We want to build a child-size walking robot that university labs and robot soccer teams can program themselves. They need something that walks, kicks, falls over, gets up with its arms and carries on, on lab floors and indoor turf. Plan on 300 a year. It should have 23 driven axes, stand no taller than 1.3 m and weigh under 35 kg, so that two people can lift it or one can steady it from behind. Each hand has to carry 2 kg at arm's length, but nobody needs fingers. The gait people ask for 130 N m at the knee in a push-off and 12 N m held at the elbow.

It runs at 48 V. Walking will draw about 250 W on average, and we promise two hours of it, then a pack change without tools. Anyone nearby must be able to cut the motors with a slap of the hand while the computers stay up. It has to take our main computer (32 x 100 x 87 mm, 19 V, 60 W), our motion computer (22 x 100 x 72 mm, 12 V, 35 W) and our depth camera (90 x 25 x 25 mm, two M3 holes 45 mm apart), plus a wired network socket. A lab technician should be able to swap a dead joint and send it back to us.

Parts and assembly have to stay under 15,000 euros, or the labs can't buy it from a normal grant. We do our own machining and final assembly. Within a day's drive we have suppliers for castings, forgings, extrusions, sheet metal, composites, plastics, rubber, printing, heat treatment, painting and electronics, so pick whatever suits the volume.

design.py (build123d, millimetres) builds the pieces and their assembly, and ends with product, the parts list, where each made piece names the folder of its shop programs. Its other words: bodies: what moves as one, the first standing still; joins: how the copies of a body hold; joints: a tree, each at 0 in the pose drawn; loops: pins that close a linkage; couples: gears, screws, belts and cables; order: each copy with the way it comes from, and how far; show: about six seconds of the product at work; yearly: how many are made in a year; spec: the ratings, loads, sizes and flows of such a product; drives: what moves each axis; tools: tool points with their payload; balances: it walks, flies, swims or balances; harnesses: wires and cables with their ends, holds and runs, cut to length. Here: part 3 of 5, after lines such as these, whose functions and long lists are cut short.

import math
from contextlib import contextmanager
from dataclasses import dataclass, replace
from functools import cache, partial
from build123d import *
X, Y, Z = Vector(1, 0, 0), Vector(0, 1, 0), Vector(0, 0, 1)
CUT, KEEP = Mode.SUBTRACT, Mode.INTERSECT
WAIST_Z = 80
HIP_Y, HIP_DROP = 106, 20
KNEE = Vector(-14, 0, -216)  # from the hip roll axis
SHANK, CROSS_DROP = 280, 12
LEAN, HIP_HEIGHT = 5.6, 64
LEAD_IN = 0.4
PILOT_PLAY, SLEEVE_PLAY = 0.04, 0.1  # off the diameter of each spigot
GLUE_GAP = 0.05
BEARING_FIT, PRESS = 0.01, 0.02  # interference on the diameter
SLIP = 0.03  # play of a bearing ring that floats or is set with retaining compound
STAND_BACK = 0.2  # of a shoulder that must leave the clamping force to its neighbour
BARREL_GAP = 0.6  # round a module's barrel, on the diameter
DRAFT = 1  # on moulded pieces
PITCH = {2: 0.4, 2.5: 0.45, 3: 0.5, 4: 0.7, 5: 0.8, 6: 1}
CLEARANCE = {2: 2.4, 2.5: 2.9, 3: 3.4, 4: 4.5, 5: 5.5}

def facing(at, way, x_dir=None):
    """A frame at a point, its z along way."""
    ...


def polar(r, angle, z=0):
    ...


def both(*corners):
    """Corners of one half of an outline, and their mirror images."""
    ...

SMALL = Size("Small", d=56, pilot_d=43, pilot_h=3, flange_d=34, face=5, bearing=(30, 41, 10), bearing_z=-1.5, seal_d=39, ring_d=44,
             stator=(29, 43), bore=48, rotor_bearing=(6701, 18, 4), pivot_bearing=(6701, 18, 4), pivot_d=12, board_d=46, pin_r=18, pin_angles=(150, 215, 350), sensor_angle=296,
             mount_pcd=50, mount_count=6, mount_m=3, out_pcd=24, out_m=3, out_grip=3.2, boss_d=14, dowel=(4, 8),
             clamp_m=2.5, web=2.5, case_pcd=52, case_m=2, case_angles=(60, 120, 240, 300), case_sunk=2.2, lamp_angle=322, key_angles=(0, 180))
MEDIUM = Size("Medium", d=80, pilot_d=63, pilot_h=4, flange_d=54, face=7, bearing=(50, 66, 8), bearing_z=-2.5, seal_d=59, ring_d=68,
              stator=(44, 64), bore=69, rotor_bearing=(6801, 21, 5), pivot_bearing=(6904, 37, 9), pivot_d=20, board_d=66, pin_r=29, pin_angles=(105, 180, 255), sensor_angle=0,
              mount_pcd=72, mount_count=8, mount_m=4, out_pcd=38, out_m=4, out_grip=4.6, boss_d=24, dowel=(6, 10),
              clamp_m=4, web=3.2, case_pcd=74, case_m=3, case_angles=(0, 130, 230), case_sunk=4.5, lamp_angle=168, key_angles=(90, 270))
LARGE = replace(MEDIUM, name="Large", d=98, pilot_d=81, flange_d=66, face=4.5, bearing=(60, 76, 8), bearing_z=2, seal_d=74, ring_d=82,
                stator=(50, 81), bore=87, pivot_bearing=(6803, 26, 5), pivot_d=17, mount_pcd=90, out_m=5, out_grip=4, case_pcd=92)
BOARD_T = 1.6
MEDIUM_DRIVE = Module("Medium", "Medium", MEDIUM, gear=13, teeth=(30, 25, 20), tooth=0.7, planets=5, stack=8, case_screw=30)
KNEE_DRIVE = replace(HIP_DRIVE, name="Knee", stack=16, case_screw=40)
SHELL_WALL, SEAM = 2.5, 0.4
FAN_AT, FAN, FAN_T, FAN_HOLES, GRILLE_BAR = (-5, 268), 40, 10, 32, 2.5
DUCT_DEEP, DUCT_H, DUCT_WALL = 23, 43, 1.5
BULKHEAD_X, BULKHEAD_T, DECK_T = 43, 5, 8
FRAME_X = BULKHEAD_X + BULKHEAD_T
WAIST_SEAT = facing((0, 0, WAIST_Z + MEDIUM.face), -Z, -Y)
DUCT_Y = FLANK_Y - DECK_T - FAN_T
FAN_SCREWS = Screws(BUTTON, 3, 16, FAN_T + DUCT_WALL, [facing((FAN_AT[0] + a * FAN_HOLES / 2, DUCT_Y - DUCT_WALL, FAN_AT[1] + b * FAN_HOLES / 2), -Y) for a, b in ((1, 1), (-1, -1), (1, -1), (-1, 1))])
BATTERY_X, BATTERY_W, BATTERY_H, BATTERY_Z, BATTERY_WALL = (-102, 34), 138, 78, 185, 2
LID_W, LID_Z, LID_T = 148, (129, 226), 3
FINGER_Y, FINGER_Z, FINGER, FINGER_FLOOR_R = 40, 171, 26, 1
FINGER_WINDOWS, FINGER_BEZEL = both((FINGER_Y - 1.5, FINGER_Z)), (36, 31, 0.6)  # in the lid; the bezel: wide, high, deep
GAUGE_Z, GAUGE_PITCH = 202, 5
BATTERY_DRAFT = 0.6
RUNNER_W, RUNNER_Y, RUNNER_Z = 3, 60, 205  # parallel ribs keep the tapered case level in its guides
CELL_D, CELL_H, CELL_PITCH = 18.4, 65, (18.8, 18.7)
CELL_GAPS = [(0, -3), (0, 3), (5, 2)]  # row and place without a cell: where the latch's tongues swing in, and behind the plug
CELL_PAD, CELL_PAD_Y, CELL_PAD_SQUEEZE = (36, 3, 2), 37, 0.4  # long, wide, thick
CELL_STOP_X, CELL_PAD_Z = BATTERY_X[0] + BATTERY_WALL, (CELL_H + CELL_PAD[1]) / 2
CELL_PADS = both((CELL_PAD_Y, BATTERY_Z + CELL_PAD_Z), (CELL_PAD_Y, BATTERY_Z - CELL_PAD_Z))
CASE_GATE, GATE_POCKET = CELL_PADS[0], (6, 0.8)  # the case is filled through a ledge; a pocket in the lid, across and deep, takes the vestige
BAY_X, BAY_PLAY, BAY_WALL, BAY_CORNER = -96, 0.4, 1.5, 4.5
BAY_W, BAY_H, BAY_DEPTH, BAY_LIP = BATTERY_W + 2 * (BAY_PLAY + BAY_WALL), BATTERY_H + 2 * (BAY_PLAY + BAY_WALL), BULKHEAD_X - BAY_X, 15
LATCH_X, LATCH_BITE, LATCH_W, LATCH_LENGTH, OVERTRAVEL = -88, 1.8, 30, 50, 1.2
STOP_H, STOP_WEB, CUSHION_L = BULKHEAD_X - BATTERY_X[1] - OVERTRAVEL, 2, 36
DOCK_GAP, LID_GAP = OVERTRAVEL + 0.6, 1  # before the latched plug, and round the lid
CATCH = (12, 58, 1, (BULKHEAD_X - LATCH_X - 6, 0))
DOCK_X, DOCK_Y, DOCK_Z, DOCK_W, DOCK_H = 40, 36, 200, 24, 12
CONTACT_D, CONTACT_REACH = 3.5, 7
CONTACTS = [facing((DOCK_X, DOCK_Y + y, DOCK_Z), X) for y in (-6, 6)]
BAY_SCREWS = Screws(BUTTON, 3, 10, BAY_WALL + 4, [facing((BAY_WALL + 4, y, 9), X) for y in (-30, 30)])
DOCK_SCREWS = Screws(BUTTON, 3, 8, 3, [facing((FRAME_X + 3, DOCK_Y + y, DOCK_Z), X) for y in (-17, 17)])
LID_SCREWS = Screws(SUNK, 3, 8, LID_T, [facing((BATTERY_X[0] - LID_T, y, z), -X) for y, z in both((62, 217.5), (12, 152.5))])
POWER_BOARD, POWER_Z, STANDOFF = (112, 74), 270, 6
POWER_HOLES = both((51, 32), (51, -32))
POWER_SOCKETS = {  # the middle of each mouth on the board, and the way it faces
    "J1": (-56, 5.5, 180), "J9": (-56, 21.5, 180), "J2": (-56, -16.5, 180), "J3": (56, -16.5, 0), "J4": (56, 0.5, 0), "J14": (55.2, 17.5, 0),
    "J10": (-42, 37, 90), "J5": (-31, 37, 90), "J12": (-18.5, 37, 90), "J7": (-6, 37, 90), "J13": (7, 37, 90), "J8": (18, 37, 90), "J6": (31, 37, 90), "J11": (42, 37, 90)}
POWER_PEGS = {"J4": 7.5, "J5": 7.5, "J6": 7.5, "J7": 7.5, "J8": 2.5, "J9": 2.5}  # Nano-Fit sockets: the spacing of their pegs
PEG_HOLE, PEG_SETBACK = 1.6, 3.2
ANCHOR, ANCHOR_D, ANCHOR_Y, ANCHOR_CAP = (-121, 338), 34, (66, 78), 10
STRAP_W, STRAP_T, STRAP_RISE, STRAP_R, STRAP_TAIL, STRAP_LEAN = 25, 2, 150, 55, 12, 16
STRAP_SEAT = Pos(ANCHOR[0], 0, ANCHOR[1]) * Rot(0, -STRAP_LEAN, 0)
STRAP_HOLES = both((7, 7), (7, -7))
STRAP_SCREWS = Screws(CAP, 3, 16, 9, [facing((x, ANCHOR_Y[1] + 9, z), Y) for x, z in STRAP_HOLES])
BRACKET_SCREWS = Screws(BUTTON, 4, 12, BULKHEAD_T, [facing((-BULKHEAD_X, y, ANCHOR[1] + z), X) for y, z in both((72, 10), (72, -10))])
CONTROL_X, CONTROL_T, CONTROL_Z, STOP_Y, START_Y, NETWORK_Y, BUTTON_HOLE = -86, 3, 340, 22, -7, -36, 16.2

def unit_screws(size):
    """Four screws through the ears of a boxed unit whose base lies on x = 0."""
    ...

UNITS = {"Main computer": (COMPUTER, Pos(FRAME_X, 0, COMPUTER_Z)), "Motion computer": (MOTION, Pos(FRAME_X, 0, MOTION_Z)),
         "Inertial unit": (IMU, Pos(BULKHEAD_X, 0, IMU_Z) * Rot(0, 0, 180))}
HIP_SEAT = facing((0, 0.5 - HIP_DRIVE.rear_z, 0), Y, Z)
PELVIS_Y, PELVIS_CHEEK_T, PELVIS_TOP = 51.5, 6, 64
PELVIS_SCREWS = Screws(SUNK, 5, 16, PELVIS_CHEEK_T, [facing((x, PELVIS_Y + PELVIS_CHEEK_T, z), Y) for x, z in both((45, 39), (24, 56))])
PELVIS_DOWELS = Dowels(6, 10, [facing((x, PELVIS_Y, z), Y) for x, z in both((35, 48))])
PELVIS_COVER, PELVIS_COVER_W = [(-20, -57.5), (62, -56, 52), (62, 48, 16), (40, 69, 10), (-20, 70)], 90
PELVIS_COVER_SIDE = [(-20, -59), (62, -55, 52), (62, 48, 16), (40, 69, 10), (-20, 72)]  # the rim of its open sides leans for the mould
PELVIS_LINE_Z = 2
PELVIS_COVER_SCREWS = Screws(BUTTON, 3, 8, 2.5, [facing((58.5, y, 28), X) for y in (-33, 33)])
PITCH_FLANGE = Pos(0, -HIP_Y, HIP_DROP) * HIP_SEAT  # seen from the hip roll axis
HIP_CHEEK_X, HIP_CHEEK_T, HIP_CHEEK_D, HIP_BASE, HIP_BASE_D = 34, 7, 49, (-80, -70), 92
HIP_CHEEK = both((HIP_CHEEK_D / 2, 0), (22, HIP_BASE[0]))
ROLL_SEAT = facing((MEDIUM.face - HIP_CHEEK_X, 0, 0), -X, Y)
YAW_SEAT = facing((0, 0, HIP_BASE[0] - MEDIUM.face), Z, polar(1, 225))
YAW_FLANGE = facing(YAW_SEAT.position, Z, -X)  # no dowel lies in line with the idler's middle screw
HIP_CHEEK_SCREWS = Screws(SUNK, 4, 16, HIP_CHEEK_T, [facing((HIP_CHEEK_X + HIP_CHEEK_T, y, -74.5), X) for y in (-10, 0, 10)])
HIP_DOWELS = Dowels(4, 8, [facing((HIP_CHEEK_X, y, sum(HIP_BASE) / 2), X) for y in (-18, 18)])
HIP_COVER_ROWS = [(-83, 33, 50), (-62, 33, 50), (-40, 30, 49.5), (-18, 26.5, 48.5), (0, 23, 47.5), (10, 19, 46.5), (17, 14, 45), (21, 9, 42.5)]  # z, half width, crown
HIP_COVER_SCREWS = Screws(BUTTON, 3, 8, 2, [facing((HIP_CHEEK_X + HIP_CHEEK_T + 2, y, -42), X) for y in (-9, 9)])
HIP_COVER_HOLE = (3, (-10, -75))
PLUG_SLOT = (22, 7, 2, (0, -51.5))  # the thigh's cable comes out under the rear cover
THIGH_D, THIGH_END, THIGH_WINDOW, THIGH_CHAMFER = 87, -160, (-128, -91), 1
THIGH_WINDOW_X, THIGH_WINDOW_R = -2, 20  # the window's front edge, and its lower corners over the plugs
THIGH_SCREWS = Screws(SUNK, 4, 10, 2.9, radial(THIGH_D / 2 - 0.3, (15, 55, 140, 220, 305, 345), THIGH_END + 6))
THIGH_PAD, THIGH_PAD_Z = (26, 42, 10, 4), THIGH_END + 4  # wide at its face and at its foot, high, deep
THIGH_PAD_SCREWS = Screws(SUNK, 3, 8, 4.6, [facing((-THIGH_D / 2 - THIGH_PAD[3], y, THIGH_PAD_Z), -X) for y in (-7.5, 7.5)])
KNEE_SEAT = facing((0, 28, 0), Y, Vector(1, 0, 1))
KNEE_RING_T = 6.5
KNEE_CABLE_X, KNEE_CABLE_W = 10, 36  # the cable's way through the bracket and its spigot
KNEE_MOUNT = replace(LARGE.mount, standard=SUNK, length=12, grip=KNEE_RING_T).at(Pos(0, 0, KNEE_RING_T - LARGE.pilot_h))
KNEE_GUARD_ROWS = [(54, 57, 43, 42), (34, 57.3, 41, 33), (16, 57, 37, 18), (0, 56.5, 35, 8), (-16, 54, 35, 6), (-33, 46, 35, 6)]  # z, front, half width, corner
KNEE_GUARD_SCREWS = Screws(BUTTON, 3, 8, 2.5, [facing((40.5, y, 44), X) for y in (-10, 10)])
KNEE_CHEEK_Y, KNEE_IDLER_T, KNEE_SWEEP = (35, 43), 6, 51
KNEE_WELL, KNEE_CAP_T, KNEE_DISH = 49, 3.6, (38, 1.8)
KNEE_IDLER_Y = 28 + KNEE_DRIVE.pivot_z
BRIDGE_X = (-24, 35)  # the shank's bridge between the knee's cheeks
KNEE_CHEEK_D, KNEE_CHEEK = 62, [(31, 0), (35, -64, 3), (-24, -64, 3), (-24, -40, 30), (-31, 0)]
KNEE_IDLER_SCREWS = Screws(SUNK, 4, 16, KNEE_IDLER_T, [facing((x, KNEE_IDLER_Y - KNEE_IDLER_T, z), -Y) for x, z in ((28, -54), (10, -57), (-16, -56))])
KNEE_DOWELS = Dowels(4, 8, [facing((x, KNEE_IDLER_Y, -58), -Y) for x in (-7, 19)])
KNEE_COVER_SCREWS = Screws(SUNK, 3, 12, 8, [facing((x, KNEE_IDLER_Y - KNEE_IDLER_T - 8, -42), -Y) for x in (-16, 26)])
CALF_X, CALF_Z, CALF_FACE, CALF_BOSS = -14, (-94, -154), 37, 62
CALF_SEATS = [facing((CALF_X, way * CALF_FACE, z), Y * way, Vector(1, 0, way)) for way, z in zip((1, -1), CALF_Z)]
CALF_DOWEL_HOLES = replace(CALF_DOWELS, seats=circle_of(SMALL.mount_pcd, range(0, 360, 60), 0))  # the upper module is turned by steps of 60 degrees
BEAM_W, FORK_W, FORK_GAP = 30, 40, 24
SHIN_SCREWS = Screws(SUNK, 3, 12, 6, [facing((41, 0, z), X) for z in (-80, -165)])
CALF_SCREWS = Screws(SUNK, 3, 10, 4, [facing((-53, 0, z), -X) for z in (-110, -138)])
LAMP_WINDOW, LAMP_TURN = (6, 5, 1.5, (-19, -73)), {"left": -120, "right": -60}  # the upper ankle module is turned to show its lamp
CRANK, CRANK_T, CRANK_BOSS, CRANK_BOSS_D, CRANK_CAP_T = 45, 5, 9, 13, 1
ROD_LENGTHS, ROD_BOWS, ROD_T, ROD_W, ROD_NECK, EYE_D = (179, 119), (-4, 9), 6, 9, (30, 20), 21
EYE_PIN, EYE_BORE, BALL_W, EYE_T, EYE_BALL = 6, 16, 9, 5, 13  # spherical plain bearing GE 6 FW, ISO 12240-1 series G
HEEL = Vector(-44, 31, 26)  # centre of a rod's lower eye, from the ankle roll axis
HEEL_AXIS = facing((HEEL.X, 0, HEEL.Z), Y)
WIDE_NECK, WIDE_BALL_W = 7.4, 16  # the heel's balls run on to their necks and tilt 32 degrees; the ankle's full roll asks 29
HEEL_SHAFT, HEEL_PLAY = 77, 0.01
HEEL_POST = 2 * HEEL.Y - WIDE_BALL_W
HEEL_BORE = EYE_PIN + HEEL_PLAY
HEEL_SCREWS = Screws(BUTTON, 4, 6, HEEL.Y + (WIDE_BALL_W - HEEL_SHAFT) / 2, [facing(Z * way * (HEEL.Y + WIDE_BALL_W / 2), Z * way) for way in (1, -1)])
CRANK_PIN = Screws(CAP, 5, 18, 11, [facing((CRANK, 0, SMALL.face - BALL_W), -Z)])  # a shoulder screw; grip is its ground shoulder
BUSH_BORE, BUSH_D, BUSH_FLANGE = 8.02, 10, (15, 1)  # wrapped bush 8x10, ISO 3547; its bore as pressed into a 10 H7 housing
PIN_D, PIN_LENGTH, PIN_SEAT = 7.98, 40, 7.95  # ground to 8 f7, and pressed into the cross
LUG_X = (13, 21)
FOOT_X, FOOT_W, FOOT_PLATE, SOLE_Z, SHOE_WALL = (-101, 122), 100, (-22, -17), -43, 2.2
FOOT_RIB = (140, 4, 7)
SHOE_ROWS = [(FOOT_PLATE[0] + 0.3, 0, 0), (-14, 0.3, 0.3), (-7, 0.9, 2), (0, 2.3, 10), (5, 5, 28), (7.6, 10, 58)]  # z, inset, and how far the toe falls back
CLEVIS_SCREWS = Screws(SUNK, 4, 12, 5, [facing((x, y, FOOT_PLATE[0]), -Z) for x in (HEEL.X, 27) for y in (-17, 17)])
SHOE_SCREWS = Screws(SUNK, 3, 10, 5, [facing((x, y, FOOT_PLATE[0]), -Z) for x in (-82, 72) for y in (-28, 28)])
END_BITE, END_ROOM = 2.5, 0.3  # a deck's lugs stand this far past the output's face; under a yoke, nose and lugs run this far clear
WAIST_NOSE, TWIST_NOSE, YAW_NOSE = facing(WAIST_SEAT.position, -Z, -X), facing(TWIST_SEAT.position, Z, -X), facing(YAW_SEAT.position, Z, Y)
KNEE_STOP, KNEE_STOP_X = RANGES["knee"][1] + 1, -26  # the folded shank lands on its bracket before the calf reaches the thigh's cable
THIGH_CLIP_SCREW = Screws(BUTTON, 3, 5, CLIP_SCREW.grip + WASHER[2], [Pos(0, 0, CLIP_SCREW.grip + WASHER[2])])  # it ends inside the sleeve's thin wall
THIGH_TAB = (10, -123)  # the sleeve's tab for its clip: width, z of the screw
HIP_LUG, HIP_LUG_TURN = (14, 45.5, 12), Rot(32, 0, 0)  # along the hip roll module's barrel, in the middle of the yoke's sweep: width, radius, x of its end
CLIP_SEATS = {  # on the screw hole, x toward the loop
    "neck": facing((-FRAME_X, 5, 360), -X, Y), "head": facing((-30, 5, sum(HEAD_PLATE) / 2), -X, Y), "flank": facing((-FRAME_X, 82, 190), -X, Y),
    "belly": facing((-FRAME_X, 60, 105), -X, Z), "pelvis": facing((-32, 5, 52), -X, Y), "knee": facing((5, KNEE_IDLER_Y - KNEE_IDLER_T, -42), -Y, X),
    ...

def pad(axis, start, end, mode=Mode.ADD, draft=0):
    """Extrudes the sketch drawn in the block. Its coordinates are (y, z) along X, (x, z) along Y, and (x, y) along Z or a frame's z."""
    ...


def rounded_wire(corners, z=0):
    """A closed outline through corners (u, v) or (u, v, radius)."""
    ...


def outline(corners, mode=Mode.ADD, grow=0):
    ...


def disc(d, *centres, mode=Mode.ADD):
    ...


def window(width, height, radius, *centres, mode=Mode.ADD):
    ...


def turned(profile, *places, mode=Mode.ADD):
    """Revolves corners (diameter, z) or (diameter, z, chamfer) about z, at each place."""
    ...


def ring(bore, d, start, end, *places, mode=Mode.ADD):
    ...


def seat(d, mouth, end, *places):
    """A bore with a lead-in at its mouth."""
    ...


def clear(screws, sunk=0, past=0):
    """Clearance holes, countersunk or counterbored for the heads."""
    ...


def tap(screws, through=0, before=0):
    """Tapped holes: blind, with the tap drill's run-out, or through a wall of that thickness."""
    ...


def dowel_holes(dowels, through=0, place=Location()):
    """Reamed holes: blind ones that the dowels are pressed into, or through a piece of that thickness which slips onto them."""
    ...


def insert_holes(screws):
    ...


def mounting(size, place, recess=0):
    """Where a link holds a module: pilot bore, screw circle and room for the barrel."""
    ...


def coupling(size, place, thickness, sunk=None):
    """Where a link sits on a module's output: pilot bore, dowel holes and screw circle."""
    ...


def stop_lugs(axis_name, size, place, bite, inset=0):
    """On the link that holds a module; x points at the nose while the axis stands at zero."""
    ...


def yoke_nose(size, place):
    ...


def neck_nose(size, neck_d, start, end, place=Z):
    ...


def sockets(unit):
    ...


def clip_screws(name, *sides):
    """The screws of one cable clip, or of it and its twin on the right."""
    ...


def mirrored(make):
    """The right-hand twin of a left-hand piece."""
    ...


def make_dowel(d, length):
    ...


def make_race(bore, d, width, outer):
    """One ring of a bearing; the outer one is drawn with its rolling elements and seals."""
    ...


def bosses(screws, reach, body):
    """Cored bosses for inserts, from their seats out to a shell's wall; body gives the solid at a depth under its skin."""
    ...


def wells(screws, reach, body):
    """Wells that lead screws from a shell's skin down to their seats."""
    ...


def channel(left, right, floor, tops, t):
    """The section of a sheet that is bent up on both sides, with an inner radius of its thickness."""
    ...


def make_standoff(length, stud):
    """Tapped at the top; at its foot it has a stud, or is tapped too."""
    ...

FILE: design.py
def make_handle_bracket():
    """Two anchors for the strap, with the control panel between them."""
    inner, outer = ANCHOR_Y
    rear, front = CONTROL_X, CONTROL_X + CONTROL_T
    half = [(rear, inner, 5.5), (-140, inner), (-140, outer), (-FRAME_X, outer), (-FRAME_X, inner), (front, inner, 5.5)]
    with BuildPart() as part:
        with pad(Z, ANCHOR[1] - ANCHOR_D / 2, ANCHOR[1] + ANCHOR_D / 2):
            outline(half + [(x, -y, *r) for x, y, *r in reversed(half)])
        with pad(Y, -outer, outer, KEEP):
            disc(ANCHOR_D, ANCHOR)
            window(100, ANCHOR_D, 0, (ANCHOR[0] + 50, ANCHOR[1]))
        with pad(X, rear, front, CUT):
            disc(BUTTON_HOLE, *[(y, CONTROL_Z) for y in (STOP_Y, START_Y)])  # 16 mm panel switches
            disc(20.2, (NETWORK_Y, CONTROL_Z))
        tap(BRACKET_SCREWS)
        for turn in (0, 180):
            tap(STRAP_SCREWS.at(STRAP_SEAT * Rot(0, 0, turn)), through=outer - inner)
    return part.part


def make_strap():
    y = ANCHOR_Y[1]
    with BuildPart() as part:
        with pad(X, -STRAP_W / 2, STRAP_W / 2):
            outline(both((y + STRAP_T, -STRAP_TAIL), (y + STRAP_T, STRAP_RISE + STRAP_T, STRAP_R + STRAP_T)))
            outline(both((y, -STRAP_TAIL), (y, STRAP_RISE, STRAP_R)), CUT)
        with pad(Y, -100, 100, CUT):
            disc(CLEARANCE[3], *STRAP_HOLES)
    return part.part


def make_strap_cap():
    with BuildPart() as part:
        turned([(0, 0), (ANCHOR_D, 0, LEAD_IN), (ANCHOR_D, ANCHOR_CAP, 1.5), (0, ANCHOR_CAP)])
        clear(replace(STRAP_SCREWS, seats=[Pos(x, y, STRAP_SCREWS.grip - STRAP_T) for x, y in STRAP_HOLES]), sunk=4)
    return part.part


def make_panel_part(thread, head, height, jack=False):
    """A button or socket for a round panel hole; the panel's face is z = 0."""
    with BuildPart() as part:
        turned([(0, -20), (thread - 2, -20), (thread - 2, -10), (thread, -10), (thread, 0), (thread + 3, 0), (thread + 3, 2), (head - 4, 2), (head - 4, height / 2), (head, height / 2),
                (head, height, height / 5), (0, height)])
        if jack:
            with pad(Z, height, height - 14, CUT):
                window(8.4, 11.9, 0)  # RJ45
    return part.part


def make_boxed_unit(name, fins):
    """A bought computer or sensor with its heat sink, its base on x = 0."""
    deep, wide, high = size = UNITS[name][0]
    with BuildPart() as part:
        with pad(X, 0, 3):
            window(wide + 16, high, 3)
        with pad(X, 3, deep):
            window(wide, high, 3)
        if fins:
            with pad(Y, -wide, wide, CUT):
                window(2 * fins, 3, 0, *[(deep, z) for z in range(-30, 31, 5)])
            with pad(X, deep - fins, deep, CUT):  # its own fan, drawn as one with it
                disc(52)
            with pad(X, deep - fins, deep - 1):
                disc(22)
                with PolarLocations(17, 11):
                    Rectangle(15, 1, rotation=25)
        clear(unit_screws(size))
        sockets(name)
    return part.part


def make_fan():
    with BuildPart() as part:
        with pad(Z, 0, FAN_T):
            window(FAN, FAN, 3)
            disc(FAN - 2, mode=CUT)
            disc(18)
            with PolarLocations(14, 7):
                Rectangle(13, 1, rotation=25)
            disc(CLEARANCE[3], *both((FAN_HOLES / 2, FAN_HOLES / 2), (FAN_HOLES / 2, -FAN_HOLES / 2)), mode=CUT)
    return part.part


def make_air_duct():
    """Leads a flank fan's air through the front bulkhead to the computers' fins; it returns by the upper window and leaves by the back's slots"""
    rear = FAN_AT[0] - DUCT_H / 2
    with BuildPart() as part:
        for wall, mode in ((0, Mode.ADD), (DUCT_WALL, CUT)):
            with pad(X, rear + wall, BULKHEAD_X - 0.3, mode):
                window(DUCT_DEEP - 2 * wall, DUCT_H - 2 * wall, 2 - wall, (DUCT_Y - DUCT_DEEP / 2, FAN_AT[1]))
        with pad(Y, DUCT_Y - DUCT_WALL, DUCT_Y, CUT):
            disc(FAN - 3, FAN_AT)
        clear(FAN_SCREWS, sunk=DUCT_DEEP)
    return part.part


def make_power_board():
    with BuildPart() as part:
        with pad(Z, 0, BOARD_T):
            window(*POWER_BOARD, 0)
            disc(3.2, *POWER_HOLES, mode=CUT)
            for ref, spacing in POWER_PEGS.items():
                x, y, out = POWER_SOCKETS[ref]
                disc(PEG_HOLE, *[Vector(x, y) - polar(PEG_SETBACK, out) + polar(spacing / 2, out + turn) for turn in (90, -90)], mode=CUT)
    return part.part


def make_battery_guide():
    """One on each side of the pack; x runs back from the front bulkhead"""
    t = BAY_WALL
    with BuildPart() as part:
        with pad(X, BAY_CORNER, BAY_DEPTH):
            channel(-BAY_H / 2, BAY_H / 2, 0, (BAY_LIP, BAY_LIP), t)
        with pad(Y, BAY_CORNER - BAY_H / 2, BAY_H / 2 - BAY_CORNER):
            outline([(0, BAY_LIP), (0, 0, 2 * t), (BAY_CORNER, 0), (BAY_CORNER, t), (t, t, t), (t, BAY_LIP)])
        with pad(Z, 0, t, CUT):  # the latch catches here
            window(*CATCH)
        clear(BAY_SCREWS)
    return part.part


def make_battery_stop():
    """On each guide's foot; in a fall it stops the pack before its plug bottoms in the dock"""
    with BuildPart() as part:
        with pad(X, BAY_WALL, STOP_H):
            window(71, 11, 2, (0, 9))
        with pad(X, BAY_WALL + STOP_WEB, STOP_H, CUT):
            window(CUSHION_L + 2, 12, 0, (0, 9))
        clear(BAY_SCREWS, sunk=STOP_H)
    return part.part


def make_battery_cushion():
    """It keeps the pack against its latches"""
    with BuildPart() as part:
        with pad(X, BAY_WALL + STOP_WEB, BULKHEAD_X - BATTERY_X[1] + 0.5):
            window(CUSHION_L, 10, 0, (0, 9))
    return part.part


def battery_body(wall, start, mode=Mode.ADD):
    with pad(X, BATTERY_X[1] - BATTERY_WALL, start, mode, draft=BATTERY_DRAFT):
        window(BATTERY_W - 2 * wall, BATTERY_H - 2 * wall, 5 - wall, (0, BATTERY_Z))


def runner(middle):
    rear, front = BATTERY_X[0], BATTERY_X[1] - BATTERY_WALL
    outline([(rear, middle - RUNNER_W / 2), (front, middle - RUNNER_W), (front, middle + RUNNER_W), (rear, middle + RUNNER_W / 2)])


def make_battery_case():
    """Each side has a sprung tongue with a barb; pinching the two finger cups frees the pack."""
    rear, side, cups = BATTERY_X[0], BATTERY_W / 2, both((FINGER_Y, FINGER_Z))
    barb = side + BAY_PLAY + LATCH_BITE
    with BuildPart() as part:
        battery_body(0, rear)
        with pad(Z, BATTERY_Z - BATTERY_H / 2, BATTERY_Z + BATTERY_H / 2):
            for y in (-RUNNER_Y, RUNNER_Y):
                runner(y)
        with pad(Y, -side, side):
            runner(RUNNER_Z)
        battery_body(BATTERY_WALL, rear, CUT)
        with pad(X, rear, CELL_STOP_X, draft=DRAFT):  # four ledges stop the cell holders in a fall on the back
            window(CELL_PAD[0] + 2, CELL_PAD[1] + 1, 0.5, *CELL_PADS)
        turned([(0, -LID_T), (8.6, -LID_T), (8.2, -LID_T - 9), (0, -LID_T - 9)], *LID_SCREWS.seats)
        for way in (1, -1):
            with pad(Y, way * (side - 5), way * side, CUT):
                window(2 * LATCH_LENGTH, 1.4, 0, (rear, FINGER_Z - LATCH_W / 2 - 0.7), (rear, FINGER_Z + LATCH_W / 2 + 0.7))
                window(1, LATCH_W + 2, 0, (rear, FINGER_Z))
        with pad(Z, FINGER_Z - LATCH_W / 2, FINGER_Z + LATCH_W / 2):  # the slides form the tongues without draft, 2 mm thick
            for way in (1, -1):
                outline([(rear + 0.5, way * (side - 2)), (rear + LATCH_LENGTH + 16, way * (side - 2)), (rear + LATCH_LENGTH + 6, way * side), (rear + 0.5, way * side)][::way])
        with pad(X, rear + 0.5, rear + 14, draft=DRAFT):
            window(FINGER + 2, FINGER + 2, 5, *cups)
        fillet(part.edges(Select.LAST).group_by(Axis.X)[-1], FINGER_FLOOR_R + BATTERY_WALL)
        with pad(X, rear + 0.5, rear + 10, draft=DRAFT):
            window(14, 2.2, 0.5, *both((side - 9.5, FINGER_Z - 5), (side - 9.5, FINGER_Z + 5)))
        with pad(X, rear, rear + 12, CUT, draft=DRAFT):
            window(FINGER - 2, FINGER - 2, 3, *cups)
        fillet(part.edges(Select.LAST).group_by(Axis.X)[-1], FINGER_FLOOR_R)
        with pad(Z, FINGER_Z - 12, FINGER_Z + 12):
            for way in (1, -1):
                outline([(LATCH_X, way * (side - 2)), (LATCH_X + 10, way * (side - 2)), (LATCH_X + 1, way * barb), (LATCH_X, way * barb)][::way])
        insert_holes(LID_SCREWS)
    return part.part


def battery_cap_outline():
    window(BATTERY_W, BATTERY_H, 5, (0, BATTERY_Z))
    window(DOCK_W + 0.6, DOCK_H + 0.6, 3.3, (DOCK_Y, DOCK_Z), mode=CUT)


def make_battery_cap():
    """Bonded on the case once the cells are in"""
    with BuildPart() as part:
        with pad(X, BATTERY_X[1] - BATTERY_WALL, BATTERY_X[1]):
            battery_cap_outline()
    return part.part


def battery_lid_holes(grow=0):
    window(FINGER + 3 + 2 * grow, FINGER + 1 + 2 * grow, 4 + grow, *FINGER_WINDOWS)
    disc(2.4 + 2 * grow, *[(k * GAUGE_PITCH, GAUGE_Z) for k in range(-2, 3)])  # of the charge gauge, without its lamps


def make_battery_lid():
    face = BATTERY_X[0] - LID_T
    with BuildPart() as part:
        with pad(X, face + LID_T, face, draft=DRAFT):
            window(LID_W, LID_Z[1] - LID_Z[0], 4, (0, sum(LID_Z) / 2))
        with pad(X, face, face + LID_T, CUT, draft=-DRAFT):
            battery_lid_holes()
        with pad(X, face, face + FINGER_BEZEL[2], CUT, draft=DRAFT):
            window(*FINGER_BEZEL[:2], 6, *FINGER_WINDOWS)
        with pad(X, face + LID_T, face + LID_T - GATE_POCKET[1], CUT, draft=DRAFT):
            disc(GATE_POCKET[0], CASE_GATE)
        clear(LID_SCREWS)
    return part.part


def make_cell_block():
    """39 cells, the protection board and the plug. Only the two holders touch the case: they fit its taper, and their horns bear on its pads"""
    horn, rear, front = CELL_STOP_X + CELL_PAD[2] - CELL_PAD_SQUEEZE, BATTERY_X[0] + 18, BATTERY_X[1] - BATTERY_WALL
    cells = [(rear + (i + 0.5) * CELL_PITCH[0], j * CELL_PITCH[1]) for i in range(6) for j in range(-3, 4) if (i, j) not in CELL_GAPS]
    with BuildPart() as part:
        for way in (1, -1):
            with pad(Z, BATTERY_Z + way * CELL_H / 2, BATTERY_Z + way * BATTERY_H / 2):
                window(front - rear, BATTERY_W, 0, ((front + rear) / 2, 0))
                window(2 * (rear - horn), CELL_PAD[0], 0, (rear, CELL_PAD_Y), (rear, -CELL_PAD_Y))
        battery_body(BATTERY_WALL + 0.1, BATTERY_X[0], KEEP)
        with pad(Z, BATTERY_Z - CELL_H / 2, BATTERY_Z + CELL_H / 2):
            disc(CELL_D, *cells)
            window(2, BATTERY_W - 10, 0, (front - 1.5, 0))
        with pad(X, front - 1, DOCK_X):
            window(DOCK_W, DOCK_H, 3, (DOCK_Y, DOCK_Z))
        ring(0, CONTACT_D, 0, -CONTACT_REACH - DOCK_GAP, *CONTACTS, mode=CUT)
    return part.part


def make_cell_pad():
    """Drawn free: it keeps the cell holders against the cap"""
    with BuildPart() as part:
        with pad(X, 0, CELL_PAD[2]):
            window(*CELL_PAD[:2], 0)
    return part.part


def make_dock():
    with BuildPart() as part:
        with pad(X, DOCK_X + DOCK_GAP, FRAME_X + 10):
            window(DOCK_W, DOCK_H, 3, (DOCK_Y, DOCK_Z))
        with pad(X, FRAME_X, FRAME_X + 3):
            window(DOCK_W + 18, DOCK_H, 3, (DOCK_Y, DOCK_Z))
        ring(0, CONTACT_D, 0, CONTACT_REACH, *CONTACTS, mode=CUT)
        clear(DOCK_SCREWS)
    return part.part


# ================================================================ pelvis and legs
def make_pelvis_core():
    """A saddle on four legs over both hip modules; the cables pass between its legs."""
    with BuildPart() as part:
        with pad(Y, -PELVIS_Y, PELVIS_Y):
            outline(both((56, 20, 2), (56, 44, 10), (34, PELVIS_TOP, 6)))
            disc(LARGE.d + 2, mode=CUT)
        neck_nose(MEDIUM, 58, PELVIS_TOP, WAIST_Z, Rot(0, 0, 180))
        with pad(Z, 0, WAIST_Z - HIP_CHEEK_T, CUT):
            window(40, 54, 7, *both((52, 0)))
        ring(0, 49, 0, WAIST_Z - HIP_CHEEK_T, mode=CUT)
        coupling(MEDIUM, WAIST_SEAT, HIP_CHEEK_T)
        for clip in ("pelvis", "groin"):
            tap(clip_screws(clip, 1, -1))
        for turn in (0, 180):
            tap(PELVIS_SCREWS.at(Rot(0, 0, turn)))
            dowel_holes(PELVIS_DOWELS, place=Rot(0, 0, turn))
            tap(PELVIS_COVER_SCREWS.at(Rot(0, 0, turn)))
    return part.part


def make_pelvis_cheek():
    with BuildPart() as part:
        with pad(Y, PELVIS_Y, PELVIS_Y + PELVIS_CHEEK_T):
            outline(both((53, -53, 53), (53, 46, 10), (34, PELVIS_TOP, 6)))
        mounting(LARGE, HIP_SEAT, recess=PELVIS_CHEEK_T)
        clear(PELVIS_SCREWS)
        dowel_holes(PELVIS_DOWELS, PELVIS_CHEEK_T)
    return part.part

def pelvis_cover_body(wall):
    with BuildPart(mode=Mode.PRIVATE) as body:
        with pad(Y, -50, 50):
            outline(PELVIS_COVER, grow=-wall)
        with pad(X, -10, 70, KEEP, draft=DRAFT):
            window(PELVIS_COVER_W - 2 * wall, 200, 0)
        fillet([e for e in body.edges() if abs(e.center().Y) > 30 and e.center().X > -9], 4 - wall)
    return body.part


def pelvis_cover_notches(mode=CUT, grow=0):
    """All behind its rim, the open sides, and the notch for the waist and the cables."""
    with pad(Y, -80, 80, mode):
        outline(PELVIS_COVER_SIDE, grow=grow - 4.6)
        window(100 + SEAM + 2 * grow, 300, 0, (-50, 0))
    with pad(Z, 50, 100, mode):
        disc(60 + 2 * grow)
        outline([(0, -27.5), (49, -25, 6), (49, 25, 6), (0, 27.5)], grow=grow)


def make_pelvis_cover():
    """The light cover, the same in front and behind."""
    with BuildPart() as seam:  # from the line across its back down the middle
        with pad(X, 0, 63, draft=-DRAFT / 2):
            window(0.6, 62, 0, (0, PELVIS_LINE_Z - 31))
        add(pelvis_cover_body(0.5), mode=CUT)
    with BuildPart() as part:
        add(pelvis_cover_body(0))
        add(pelvis_cover_body(SHELL_WALL), mode=CUT)
        pelvis_cover_notches()
        with pad(Y, -50, 50, CUT):
            window(1.2, 1.2, 0, (62, PELVIS_LINE_Z))
        add(seam.part, mode=CUT)
        wells(PELVIS_COVER_SCREWS, 5, pelvis_cover_body(1))
    return part.part


def make_hip_carrier():
    """Sits on the hip pitch output and holds the roll module."""
    face, flange = ROLL_SEAT.position.X, PITCH_FLANGE.position.Y + LARGE.face
    flat, (wide, lug, end) = flange + 4, HIP_LUG
    with BuildPart() as part:
        with pad(X, face - MEDIUM.pilot_h, face):
            outline([(flat, 44), (flat, -44, 14), (43, -44, 43), (43, 44, 43)])
        with pad(X, face, 28):
            outline([(flat, 44), (flat, -30), (-14, -30), (-14, 44)])
        with pad(Y, flange, flange + HIP_CHEEK_T):
            disc(54, (0, HIP_DROP))
        with pad(HIP_LUG_TURN * facing((0, 0, 0), X, Y), face - MEDIUM.pilot_h, end):
            outline(both((wide / 2, -lug, 1), (wide / 2 + 3, 8 - lug, 1)))
        mounting(MEDIUM, ROLL_SEAT, recess=60)
        coupling(LARGE, PITCH_FLANGE, 40)
        tap(clip_screws("hip"))
        tap(clip_screws("lug"), through=lug - MEDIUM.d / 2 + 0.5)
    return part.part


def hip_cheek(start, end):
    with pad(X, start, end):
        disc(HIP_CHEEK_D)
        outline(HIP_CHEEK)


def make_hip_yoke():
    with BuildPart() as part:
        with pad(Z, *HIP_BASE):
            disc(HIP_BASE_D)
            window(2 * HIP_CHEEK_X, HIP_BASE_D, 0, mode=KEEP)
        hip_cheek(-HIP_CHEEK_X - HIP_CHEEK_T, -HIP_CHEEK_X)
        yoke_nose(MEDIUM, YAW_NOSE)
        coupling(MEDIUM, facing(ROLL_SEAT.position, -X, Z), HIP_CHEEK_T)
        coupling(MEDIUM, YAW_FLANGE, HIP_BASE[1] - HIP_BASE[0])
        tap(HIP_CHEEK_SCREWS)
        dowel_holes(HIP_DOWELS)
        with pad(X, -HIP_CHEEK_X - HIP_CHEEK_T, -HIP_CHEEK_X, CUT):
            window(*PLUG_SLOT)
        for screws in (HIP_COVER_SCREWS.at(Rot(0, 0, 180)), clip_screws("yoke", 1, -1)):
            tap(screws, through=HIP_CHEEK_T)
    return part.part


def make_hip_idler():
    _, race, width = MEDIUM.pivot_bearing
    mouth, axis = ROLL_SEAT.position.X - MEDIUM_DRIVE.pivot_z, facing((0, 0, 0), X)
    with BuildPart() as part:
        hip_cheek(HIP_CHEEK_X, HIP_CHEEK_X + HIP_CHEEK_T)
        ring(0, race + 9, mouth, HIP_CHEEK_X, axis)
        ring(0, race - 3, mouth, 50, axis, mode=CUT)
        seat(race + GLUE_GAP, mouth, mouth + width + STAND_BACK, axis)
        clear(HIP_CHEEK_SCREWS)
        dowel_holes(HIP_DOWELS, HIP_CHEEK_T)
        tap(HIP_COVER_SCREWS, through=HIP_CHEEK_T)
    return part.part


def hip_cover_body(wall):
    inner = HIP_CHEEK_X + 0.3 - wall
    with BuildPart(mode=Mode.PRIVATE) as body:
        for z, half, crown in HIP_COVER_ROWS:
            half, crown = half - 0.9 * wall, crown - wall
            with BuildSketch(Plane.XY.offset(z - wall * max(0, z) / 21)):
                with BuildLine():
                    Spline((inner, -half), (inner + 0.72 * (crown - inner), -0.72 * half), (crown, 0), (inner + 0.72 * (crown - inner), 0.72 * half), (inner, half))
                    Line((inner, half), (inner, -half))
                make_face()
        loft()
    return body.part


def hip_cover_rim(mode=CUT, grow=0):
    """Above, it lies on the cheek; below, its skirts reach down beside it."""
    cheek = HIP_CHEEK_X + HIP_CHEEK_T
    with pad(Y, -70, 70, mode):
        outline([(0, -120), (HIP_CHEEK_X + 1, -120), (HIP_CHEEK_X + 1, -48), (cheek, -40), (cheek, 60), (0, 60)], grow=grow)


def make_hip_cover():
    """The arched cover on each cheek of the hip yoke."""
    with BuildPart() as part:
        add(hip_cover_body(0))
        add(hip_cover_body(2), mode=CUT)
        wells(HIP_COVER_SCREWS, 8, hip_cover_body(1))
        hip_cover_rim()
        with pad(X, 60, HIP_CHEEK_X, CUT, draft=DRAFT):
            disc(*HIP_COVER_HOLE)
        with pad(Y, -50, 50, CUT):
            outline([(30, -90), (60, -90), (60, HIP_BASE[0] + 0.6), (30, HIP_BASE[0])])
    return part.part


def make_thigh_sleeve():
    """Holds the hip yaw module, which lies bare at the back."""
    face, bore, (low, high), (tab, tab_z) = YAW_SEAT.position.Z, MEDIUM.d + BARREL_GAP, THIGH_WINDOW, THIGH_TAB
    with BuildPart(mode=Mode.PRIVATE) as opening:
        with pad(X, -THIGH_D, THIGH_WINDOW_X):
            outline(both((50, high), (50, low), (tab + 2, low, 4.5), (tab / 2, tab_z + tab / 2, 4))[::-1])
        with pad(Y, -50, 50, KEEP):
            outline([(-THIGH_D, low), (THIGH_WINDOW_X, low, THIGH_WINDOW_R), (THIGH_WINDOW_X, high), (-THIGH_D, high)])
    with BuildPart() as part:
        turned([(0, face + MEDIUM.pilot_h), (THIGH_D, face + MEDIUM.pilot_h, THIGH_CHAMFER), (THIGH_D, THIGH_END), (bore, THIGH_END, LEAD_IN), (bore, face), (0, face)])
        stop_lugs("hip yaw", MEDIUM, YAW_NOSE, -END_ROOM, inset=THIGH_CHAMFER)
        mounting(MEDIUM, YAW_SEAT)
        add(opening.part, mode=CUT)
        for angle, height in ((90, 24), (180, 20), (270, 24)):  # at the plugs
            with pad(facing((0, 0, low - 4 - height / 2), polar(1, angle), Z), 30, 50, CUT):
                window(height, 22, 4.5)
        clear(THIGH_SCREWS, sunk=0.3, past=0.5)
        for screws in (THIGH_CLIP_SCREW.at(CLIP_SEATS["thigh"]), THIGH_PAD_SCREWS):
            tap(screws, through=5, before=0.5)
    return part.part


def make_thigh_pad():
    """The block at the back of the thigh, under the cable's plug."""
    wide, foot, high, deep = THIGH_PAD
    face = -THIGH_D / 2 - deep
    with BuildPart() as part:
        with pad(Z, THIGH_PAD_Z - high / 2, THIGH_PAD_Z + high / 2):
            outline([(0, foot / 2), (face + 8, foot / 2), (face, wide / 2, 2), (face, -wide / 2, 2), (face + 8, -foot / 2), (0, -foot / 2)])
            disc(THIGH_D, mode=CUT)
        clear(THIGH_PAD_SCREWS, past=1)
    return part.part


def make_knee_bracket():
    """The lower end of the thigh, drawn about the knee axis. A flanged ring holds the module, and a close saddle takes a footfall from its barrel."""
    axis, shoulder, face = Pos(-KNEE.X, 0), THIGH_END - KNEE.Z, KNEE_SEAT.position.Y
    spigot, fold = MEDIUM.d + BARREL_GAP - SLEEVE_PLAY, polar(1, KNEE_STOP)
    with BuildPart() as part:
        with pad(Y, face, face + KNEE_RING_T):
            disc(2 * KNEE_SWEEP - 1)
        with pad(Y, -18, face + KNEE_RING_T):
            outline([(-21, shoulder - 4), (-21, 24), (38, 24), (38, shoulder - 4)])
        with pad(Y, -18, face):  # the end stop, on which the back of the shank's bridge lies flat
            outline([(0, shoulder - 4), *[(x, (x * fold.X - BRIDGE_X[0]) / fold.Y) for x in (0, KNEE_STOP_X)], (KNEE_STOP_X, shoulder - 4)])
        turned([(0, shoulder - 4), (THIGH_D, shoulder - 4), (THIGH_D, shoulder), (spigot, shoulder), (spigot, shoulder + 11, LEAD_IN), (0, shoulder + 11)], axis)
        ring(0, LARGE.d + SLEEVE_PLAY, 0, -60, KNEE_SEAT, mode=CUT)
        seat(LARGE.pilot_d, 0, LARGE.pilot_h + STAND_BACK, KNEE_SEAT)
        ring(0, LARGE.flange_d + 2, 0, KNEE_RING_T, KNEE_SEAT, mode=CUT)
        clear(KNEE_MOUNT.at(KNEE_SEAT))
        ring(0, 66, shoulder, shoulder + 11, axis, mode=CUT)
        with pad(Z, 45, shoulder + 11, CUT):  # the cable's way down to the knee
            window(KNEE_CABLE_W, 17, 4.5, (KNEE_CABLE_X, -27))
        with pad(Z, shoulder, shoulder + 11, CUT):
            window(KNEE_CABLE_W, 30, 0, (KNEE_CABLE_X, -40))
            window(30, 22, 0, (-KNEE.X - 40, 0))
        tap(THIGH_SCREWS.at(Pos(-KNEE)), through=8, before=0.5)
        tap(KNEE_GUARD_SCREWS)
    return part.part


def knee_guard_body(wall):
    return Solid.make_loft([rounded_wire([(4 - wall, wall - half - 1), (front - wall, wall - half, r - wall), (front - wall, half - wall, r - wall), (4 - wall, half + 1 - wall)], z)
                            for z, front, half, r in KNEE_GUARD_ROWS])


def knee_guard_rim(mode=CUT, grow=0):
    with pad(Y, -80, 80, mode):
        disc(2 * (KNEE_SWEEP + grow))
        window(100 + 2 * grow, 300, 0, (-35, 0))


def make_knee_guard():
    """Flows from the round thigh into the barrel of the knee."""
    with BuildPart() as part:
        add(knee_guard_body(0))
        add(knee_guard_body(SHELL_WALL), mode=CUT)
        wells(KNEE_GUARD_SCREWS, 20, knee_guard_body(1))
        knee_guard_rim()
        with pad(Y, -50, 50, KEEP):
            outline([(0, -31), (60, -30), (60, 50.9), (0, 51.9)])
    return part.part


def knee_cheek():
    disc(KNEE_CHEEK_D)
    outline(KNEE_CHEEK)


def make_shank():
    """One beam from the knee's output cheek to the ankle fork, with a cup for each ankle module."""
    with BuildPart() as part:
        with pad(Y, -BEAM_W / 2, BEAM_W / 2):
            outline([(35, -36), (35, -178, 40), (10, -258, 40), (10, -SHANK - 10, 10), (-10, -SHANK - 10, 10), (-10, -215, 40), (-20, -190, 20), (-49, -174, 26), (-49, -76, 24), (-24, -62, 7), (-24, -36)])
        with pad(Y, -FORK_W / 2, FORK_W / 2):
            outline([(10, -236), (10, -SHANK - 10, 10), (-10, -SHANK - 10, 10), (-10, -236)])
        with pad(Y, KNEE_IDLER_Y, KNEE_CHEEK_Y[0]):
            outline([(BRIDGE_X[1], -36), (BRIDGE_X[1], -64, 3), (BRIDGE_X[0], -64, 3), (BRIDGE_X[0], -36)])
        with pad(Y, -50, 50, CUT):
            disc(2 * KNEE_SWEEP)
        with pad(Y, *KNEE_CHEEK_Y):
            knee_cheek()
        ring(0, KNEE_CHEEK_D, LARGE.face, KNEE_CHEEK_Y[0] - KNEE_SEAT.position.Y, KNEE_SEAT)
        with pad(Y, 0, CALF_FACE + SMALL.pilot_h) as upper_cup:
            disc(CALF_BOSS, (CALF_X, CALF_Z[0]))
            outline([(-24, -52), (-24, -70), (-10, -64), (20, -64), (20, -52)])
            fillet([v for v in upper_cup.vertices() if -70 < v.Y < -60 and v.X < 10], 4.5)
        ring(0, CALF_BOSS, -CALF_FACE, SMALL.pilot_h, CALF_SEATS[1])
        for place in CALF_SEATS:
            mounting(SMALL, place, recess=80)
            dowel_holes(CALF_DOWEL_HOLES, SMALL.pilot_h, place)
        ring(0, KNEE_WELL, LARGE.face + LARGE.out_grip, 20, KNEE_SEAT, mode=CUT)
        coupling(LARGE, KNEE_SEAT, LARGE.out_grip, sunk=0)
        with pad(Y, -BEAM_W / 2, BEAM_W / 2, CUT):
            disc(13, (-39, sum(CALF_Z) / 2))  # the cable crosses here
            outline([(31, -87, 4.5), (31, -158, 4.5), (21, -158, 4.5), (20, -140, 20), (2, sum(CALF_Z) / 2, 4.5), (20, -108, 20), (21, -87, 4.5)])
            outline([(-3, -192, 5), (26, -180, 5), (7, -234, 4.5)])
        with pad(X, -30, 30, CUT):
            window(FORK_GAP, 60, 5.5, (0, -SHANK))
        for way in (1, -1):
            ring(0, BUSH_D, 0, FORK_W, facing((0, 0, -SHANK), Y * way), mode=CUT)
        dowel_holes(KNEE_DOWELS)
        for screws in (KNEE_IDLER_SCREWS, SHIN_SCREWS, CALF_SCREWS):
            tap(screws)
    return part.part


def make_knee_cap():
    """Dished plug over the screws of the knee's output, set flush with a low-strength retaining compound."""
    (dish, depth), d = KNEE_DISH, KNEE_WELL - GLUE_GAP
    with BuildPart() as part:
        turned([(0, -depth), (dish - depth, -depth), (dish, 0), (d, 0, LEAD_IN), (d, -KNEE_CAP_T, LEAD_IN), (0, -KNEE_CAP_T)])
    return part.part


def make_knee_idler():
    _, race, width = LARGE.pivot_bearing
    with BuildPart() as part:
        with pad(Y, KNEE_IDLER_Y - KNEE_IDLER_T, KNEE_IDLER_Y):
            knee_cheek()
            disc(race - 3, mode=CUT)
        seat(race + GLUE_GAP, KNEE_DRIVE.pivot_z, KNEE_DRIVE.pivot_z - width - STAND_BACK, KNEE_SEAT)
        clear(KNEE_IDLER_SCREWS)
        dowel_holes(KNEE_DOWELS, KNEE_IDLER_T)
        for screws in (KNEE_COVER_SCREWS, clip_screws("knee")):
            tap(screws, through=KNEE_IDLER_T)
    return part.part


def make_knee_cover():
    """Covers the cable where it crosses the knee's axis, on the inner side."""
    cheek = KNEE_IDLER_Y - KNEE_IDLER_T
    with BuildPart() as part:
        with pad(Y, cheek - KNEE_COVER_SCREWS.grip, cheek):
            knee_cheek()
        turned([(0, 0), (KNEE_CHEEK_D - 2, 0), (KNEE_CHEEK_D - 4, 1), (0, 1)], facing((0, cheek - KNEE_COVER_SCREWS.grip, 0), -Y))  # raised hub
        with pad(Y, cheek - 6.6, cheek, CUT):
            outline([(-40, 40), (40, 40), (40, -22), (30, -22), (31, -70), (-4, -70), (-4, -62), (-22, -62), (-22, -38), (-28.5, -4), (-40, -4)])
        ring(0, 9, -KNEE_COVER_SCREWS.grip, 0, *KNEE_COVER_SCREWS.seats)
        clear(KNEE_COVER_SCREWS)
    return part.part


def shin_guard_body(wall):
    with BuildPart(mode=Mode.PRIVATE) as body:
        with pad(X, 5, 45, draft=DRAFT):
            outline(both((32 - wall, -37 - wall, 5 - wall), (32 - wall, -175, 80), (20 - wall, wall - 255, 5 - wall)))
        behind_shin(wall, KEEP)
    return body.part


def behind_shin(depth, mode):
    """All that lies more than this depth behind the shin guard's face."""
    with pad(Y, -70, 70, mode):
        outline([(-40, 0), (-40, -294), (5 - depth, -294), (41 - depth, -180, 60), (41 - depth, 0)])


def shin_guard_rim(mode=CUT, grow=0):
    behind_shin(5.6 - grow, mode)
    with pad(Y, -70, 70, mode):  # room for the crank pins
        outline([(30, -180), (37.5, -172), (37.5, -70), (30, -62)], grow=grow)


def make_shin_guard():
    with BuildPart() as part:
        add(shin_guard_body(0))
        add(shin_guard_body(SHELL_WALL), mode=CUT)
        shin_guard_rim()
        turned([(0, -1), (8.4, -1), (8, -SHIN_SCREWS.grip), (0, -SHIN_SCREWS.grip)], *SHIN_SCREWS.seats)
        clear(SHIN_SCREWS)
    return part.part


def make_calf_cover():
    """Flat-backed cover over both ankle modules; its outer wing shields the long rod."""
    side = [(-8, -64.6), (-36, -64.6, 8), (-53, -77, 12), (-53, -178, 12), (-30, -191, 12), (-8, -191)]
    plan = [(10, -35), (-53, -35, 4), (-53, 35, 4), (-28, 45.5, 10), (10, 45.5)]
    with BuildPart() as room:
        with pad(Y, -50, 50):
            outline([(20, -50), (-35, -50), (-35, -67), (-51, -78, 10), (-51, -177, 10), (-30, -189), (-30, -200), (20, -200)])
        with pad(Z, -210, -40, KEEP):
            outline([(30, -33), (-51, -33, 2), (-51, 33.6, 2), (-27.6, 43.7, 8), (30, 43.7)])
    with BuildPart() as part:
        with pad(Y, -50, 50):
            outline(side)
        with pad(Z, -210, -40, KEEP):
            outline(plan)
        add(room.part, mode=CUT)
        for way, z in zip((1, -1), CALF_Z):
            with pad(Y, way * 10, way * 50, CUT):  # room for cup and crank
                disc(CALF_BOSS + 1.5, (CALF_X, z))
                window(60, 76, 0, (CALF_X + 14, z - 6.3))
        with pad(X, -60, -38, CUT):
            window(*LAMP_WINDOW)
        ring(0, 9, -CALF_SCREWS.grip, -1, *CALF_SCREWS.seats)
        clear(CALF_SCREWS)
    return part.part


def crank_outline():
    disc(36)
    disc(17, (CRANK, 0))
    outline([(3.8, -17.5), (CRANK + 1.8, -8.2), (CRANK + 1.8, 8.2), (3.8, 17.5)])


def crank_cap_outline():
    crank_outline()
    disc(CRANK_BOSS_D + 0.4, (CRANK, 0), mode=CUT)


def make_crank_cap():
    """Covers the crank's screws."""
    with BuildPart() as part:
        with pad(Z, 0, CRANK_CAP_T):
            crank_cap_outline()
    return part.part


def make_crank():
    with BuildPart() as part:
        with pad(Z, SMALL.face, SMALL.face + CRANK_T):
            crank_outline()
        ring(0, CRANK_BOSS_D, SMALL.face, SMALL.face + CRANK_BOSS, Pos(CRANK, 0))
        coupling(SMALL, Location(), CRANK_T)
        ring(0, HEEL_BORE, 0, -CRANK_PIN.grip - STAND_BACK, *CRANK_PIN.seats, mode=CUT)
        tap(CRANK_PIN, through=CRANK_BOSS)
    return part.part


def make_crank_pin():
    """Its shoulder carries the rod's ball and reaches on into the crank."""
    with BuildPart() as part:
        turned([(0, -CRANK_PIN.length), (CRANK_PIN.d, -CRANK_PIN.length, 0.5), (CRANK_PIN.d, -CRANK_PIN.grip), (EYE_PIN - HEEL_PLAY, -CRANK_PIN.grip, 0.2), (EYE_PIN - HEEL_PLAY, 0),
                (10, 0), (10, 3, 0.5), (0, 3)])
        with pad(Z, 3, 1, CUT):
            RegularPolygon(1.5, 6, major_radius=False)
    return part.part


def make_rod(length, bow):
    """Thick in the middle against buckling, thin at the eyes to swivel. It is bowed round its module's cup"""
    half, apex = ROD_W / 2, 0.3 * length
    with BuildPart() as part:
        with pad(Z, -ROD_T / 2, ROD_T / 2) as sketch:
            disc(EYE_D, (0, 0), (length, 0))
            outline([(0, -half), (apex, bow - half, 40), (length, -half), (length, half), (apex, bow + half, 40), (0, half)])
            fillet([v for v in sketch.vertices() if 0 < min(v.X, length - v.X) < EYE_D / 2], 12)
        for way in (1, -1):
            with pad(Z, way * EYE_T / 2, way * ROD_T / 2, CUT):
                for neck, x in zip(ROD_NECK, (0, length)):
                    window(2 * neck, 2 * EYE_D, 0, (x, 0))
        seat(EYE_BORE + SLIP, EYE_T / 2, -EYE_T / 2, Pos(0, 0), Pos(length, 0))
    return part.part


def make_eye_race():
    with BuildPart() as part:
        Cylinder(EYE_BORE / 2, EYE_T)
        Sphere(EYE_BALL / 2 + 0.04, mode=CUT)
    return part.part


def make_eye_ball():
    with BuildPart() as part:
        Sphere(EYE_BALL / 2)
        ring(EYE_PIN, EYE_BORE, -BALL_W / 2, BALL_W / 2, mode=KEEP)
    return part.part


def make_wide_ball():
    with BuildPart() as part:
        Sphere(EYE_BALL / 2)
        Cylinder(WIDE_NECK / 2, WIDE_BALL_W)
        Cylinder(EYE_PIN / 2, WIDE_BALL_W, mode=CUT)
    return part.part


def make_heel_shaft():
    """Passes through both rod eyes and the heel post; a screw in each end clamps them together."""
    with BuildPart() as part:
        ring(0, EYE_PIN - HEEL_PLAY, -HEEL_SHAFT / 2, HEEL_SHAFT / 2)
        tap(HEEL_SCREWS)
    return part.part


def make_ankle_cross():
    """Drawn about the pitch axis; both pins are pressed into it."""
    long, wide = LUG_X[0] - BUSH_FLANGE[1] - 0.05, FORK_GAP / 2 - BUSH_FLANGE[1] - 0.05
    with BuildPart() as part:
        with pad(Y, -wide, wide):
            outline(both((7, 8, 6), (long, -4), (long, -CROSS_DROP - 8)))
        with pad(X, -long, long, KEEP):
            outline(both((wide, 8), (wide, -8), (7, -CROSS_DROP - 8, 6)))
        for way in (1, -1):
            seat(PIN_SEAT, wide, 0, facing((0, 0, 0), Y * way))
            seat(PIN_SEAT, long, 0, facing((0, 0, -CROSS_DROP), X * way))
    return part.part


def make_ankle_pin(stock=0):
    """Its long tapers spare the bushes' linings; stock is what it has before it is ground."""
    half, tip = PIN_LENGTH / 2, PIN_D - 0.8
    taper = 1.5 * (PIN_D + stock - tip)
    with BuildPart() as part:
        turned([(0, -half), (tip, -half), (PIN_D + stock, taper - half), (PIN_D + stock, half - taper), (tip, half), (0, half)])
    return part.part


def make_bush():
    """Drawn free: its housing closes it to size."""
    bore, d = BUSH_BORE + PRESS, BUSH_D + PRESS
    with BuildPart() as part:
        turned([(bore, -6.5), (d, -6.5, 0.3), (d, 0), (BUSH_FLANGE[0], 0), BUSH_FLANGE, (bore, BUSH_FLANGE[1])])
    return part.part


def make_foot_clevis():
    """Two lugs for the roll pin and the heel post for the rods."""
    floor = FOOT_PLATE[1]
    post = HEEL_POST / 2
    with BuildPart() as part:
        with pad(Y, -post, post):
            outline([(HEEL.X - 7, floor), (33, floor), (33, floor + 7), (LUG_X[0], floor + 7), (LUG_X[0], floor + 4, 2.8), (-LUG_X[0], floor + 4, 2.8), (-LUG_X[0], floor + 7), (HEEL.X + 7, floor + 7, 6.5),
                     (HEEL.X + 7, HEEL.Z + 7, 7), (HEEL.X - 7, HEEL.Z + 7, 7)])
        for way in (1, -1):
            with pad(X, way * LUG_X[0], way * LUG_X[1]):
                outline(both((9.5, floor + 7), (9.5, 9.5, 9.5)))
            with pad(Y, -9.5, 9.5):  # root fillet
                outline([(way * (LUG_X[1] + x), floor + z, *r) for x, z, *r in ((3, 7), (0, 7, 2.8), (0, 10), (-1, 10), (-1, 6), (3, 6))][::way])
        ring(0, BUSH_D, -LUG_X[1], LUG_X[1], facing((0, 0, 0), X), mode=CUT)
        ring(0, HEEL_BORE, -post, post, HEEL_AXIS, mode=CUT)
        tap(CLEVIS_SCREWS)
    return part.part


def footprint(inset=0, toe=0):
    (heel, tip), half = FOOT_X, FOOT_W / 2 - inset
    return [(heel + inset, -half, 22 - inset / 2), (tip - inset - toe, -half, half - 2), (tip - inset - toe, half, half - 2), (heel + inset, half, 22 - inset / 2)]


def make_foot_plate():
    with BuildPart() as part:
        with pad(Z, *FOOT_PLATE):
            outline(footprint(3))
            window(56, 34, 8, (72, 0), mode=CUT)
            window(28, 34, 8, (-74, 0), mode=CUT)
        with pad(Z, FOOT_PLATE[1], FOOT_PLATE[1] + FOOT_RIB[2]):  # two ribs carry a landing on the toe
            window(*FOOT_RIB[:2], 1.5, (12, 38), (12, -38))
        for screws in (CLEVIS_SCREWS, SHOE_SCREWS):
            clear(screws)
    return part.part


def shoe_body(wall):
    return Solid.make_loft([rounded_wire(footprint(inset + wall, toe), z - wall) for z, inset, toe in SHOE_ROWS])


def make_shoe():
    with BuildPart() as part:
        add(shoe_body(0))
        add(shoe_body(SHOE_WALL), mode=CUT)
        bosses(SHOE_SCREWS, 30, shoe_body)
        with pad(Z, -8, 20, CUT):
            window(56, 54, 12, (1, 0))
            window(15, HEEL_POST + 1, 0.5, (HEEL.X, 0))
    return part.part


def make_sole():
    top, screws = FOOT_PLATE[0], CLEVIS_SCREWS.seats + SHOE_SCREWS.seats
    grid = [Vector(x, y, top) for x in range(-80, 90, 23) for y in (-34, -11.5, 11.5, 34)]
    pockets = [p for p in grid if all((p - screw.position).length > 15 for screw in screws)]
    with BuildPart() as part:
        add(Solid.make_loft([rounded_wire(footprint(inset), z) for z, inset in ((SOLE_Z, 4), (SOLE_Z + 4, 0.5), (top, 0))], ruled=True))
        with pad(X, -120, 140, CUT):  # centre groove
            outline(both((7, SOLE_Z - 1), (3, SOLE_Z + 4, 2)))
        with pad(Y, -60, 60, CUT):  # arch and tread
            outline([(-48, SOLE_Z - 1), (-38, SOLE_Z + 6, 8), (-4, SOLE_Z + 6, 8), (6, SOLE_Z - 1)])
            for x in (-74, 32, 58, 84):
                outline([(x - 3, SOLE_Z - 1), (x - 1.5, SOLE_Z + 2.5), (x + 1.5, SOLE_Z + 2.5), (x + 3, SOLE_Z - 1)])
        # pockets give even walls, which cure sooner
        turned([(0, top), (17, top), (15, top - 10), (0, top - 10)], *[Pos(p.X, p.Y) for p in pockets], mode=CUT)
        turned([(0, 0), (9.5, 0), (10.5, top - SOLE_Z), (0, top - SOLE_Z)], *screws, mode=CUT)  # the foot's screws come out through the sole
    return part.part


# ================================================================ list of pieces
PIECES, MAKERS = {}, {}
LINK_ALLOY, PLATE_ALLOY, SHEET_ALLOY, MOULDED, NYLON = "aluminium 7075-T6", "aluminium 6061-T6", "aluminium 5052-H32", "PC-ABS", "PA12"
BLACK, DARK, GUNMETAL, COPPER_RED = "#121315 anodised", "#26282b anodised", "#74767a anodised", "#d4502a anodised"
GRAPHITE, SILVER, ORANGE = "#26282b paint", "#c9ccd0 paint", "#d4502a paint"


def made(name, maker, material, finish, **words):
    PIECES[name], MAKERS[name] = dict(folder=name.lower().replace(" ", "_"), material=material, finish=finish, **words), maker
    return name


def handed(side, name, maker, material, finish):
    return made(f"Left {name}", maker, material, finish) if side > 0 else made(f"Right {name}", partial(mirrored, maker), material, finish)


def bought(name, maker, sold_as, **words):
    PIECES[name], MAKERS[name] = dict(bought=sold_as, **words), maker
    return name


def threads_for(screws, depth):
    return [{"male": False, "d": screws.d, "pitch": PITCH[screws.d], "from": point(p, (0, 0, -screws.grip)), "to": point(p, (0, 0, -screws.grip - depth))} for p in screws.seats]


def races(name, sold_as, bore, d, width, grams=0):
    words = dict(material="bearing steel 100Cr6", finish="steel", grams=grams / 2) if grams else {}
    return [bought(f"{name} {which} ring", partial(make_race, bore, d, width, which == "outer"), sold_as, **words) for which in ("inner", "outer")]


def dowel(name, d, length):
    return bought(name, partial(make_dowel, d, length), f"hardened dowel pin {d}x{length}, ISO 8734", material="bearing steel 100Cr6", finish="steel", grams=round(0.0062 * d * d * length, 1))


def standoff(name, length, stud):
    ends = [{"male": male, "d": 3, "pitch": PITCH[3], "from": [0, 0, start], "to": [0, 0, end]} for male, start, end in ((stud, 0, -8 if stud else 8), (False, length, length - 8))]
    return bought(name, partial(make_standoff, length, stud), f"hex standoff M3x{length}, {'male' if stud else 'female'}-female", material="aluminium", finish="aluminium",
                  grams=round(0.07 * length), threads=ends)


def ball_bearing(bore, number, d, width):
    grams = {6701: 3, 6904: 36}.get(number, 0)
    return races(f"Bearing {number}", f"ball bearing {number}-2RS {bore}x{d}x{width}" if grams else f"BEARING {number}", bore, d, width, grams)


# ================================================================ frames, copies and order of assembly
FRAMES = {"torso": Pos(0, 0, HIP_HEIGHT) * Rot(0, LEAN, 0) * facing((0, 0, 0), -X, -Z)}
COPIES, BODIES, JOINS, JOINTS, COUPLES, LOOPS, DRIVES, GROUPS, BOARDS, CLIPS, SUPPORTS = {}, {"torso": []}, [], [], [], [], [], [], {}, {}, {}


def point(place, at):
    return (place * Pos(at)).position


def heading(place, way):
    return point(place, way) - place.position
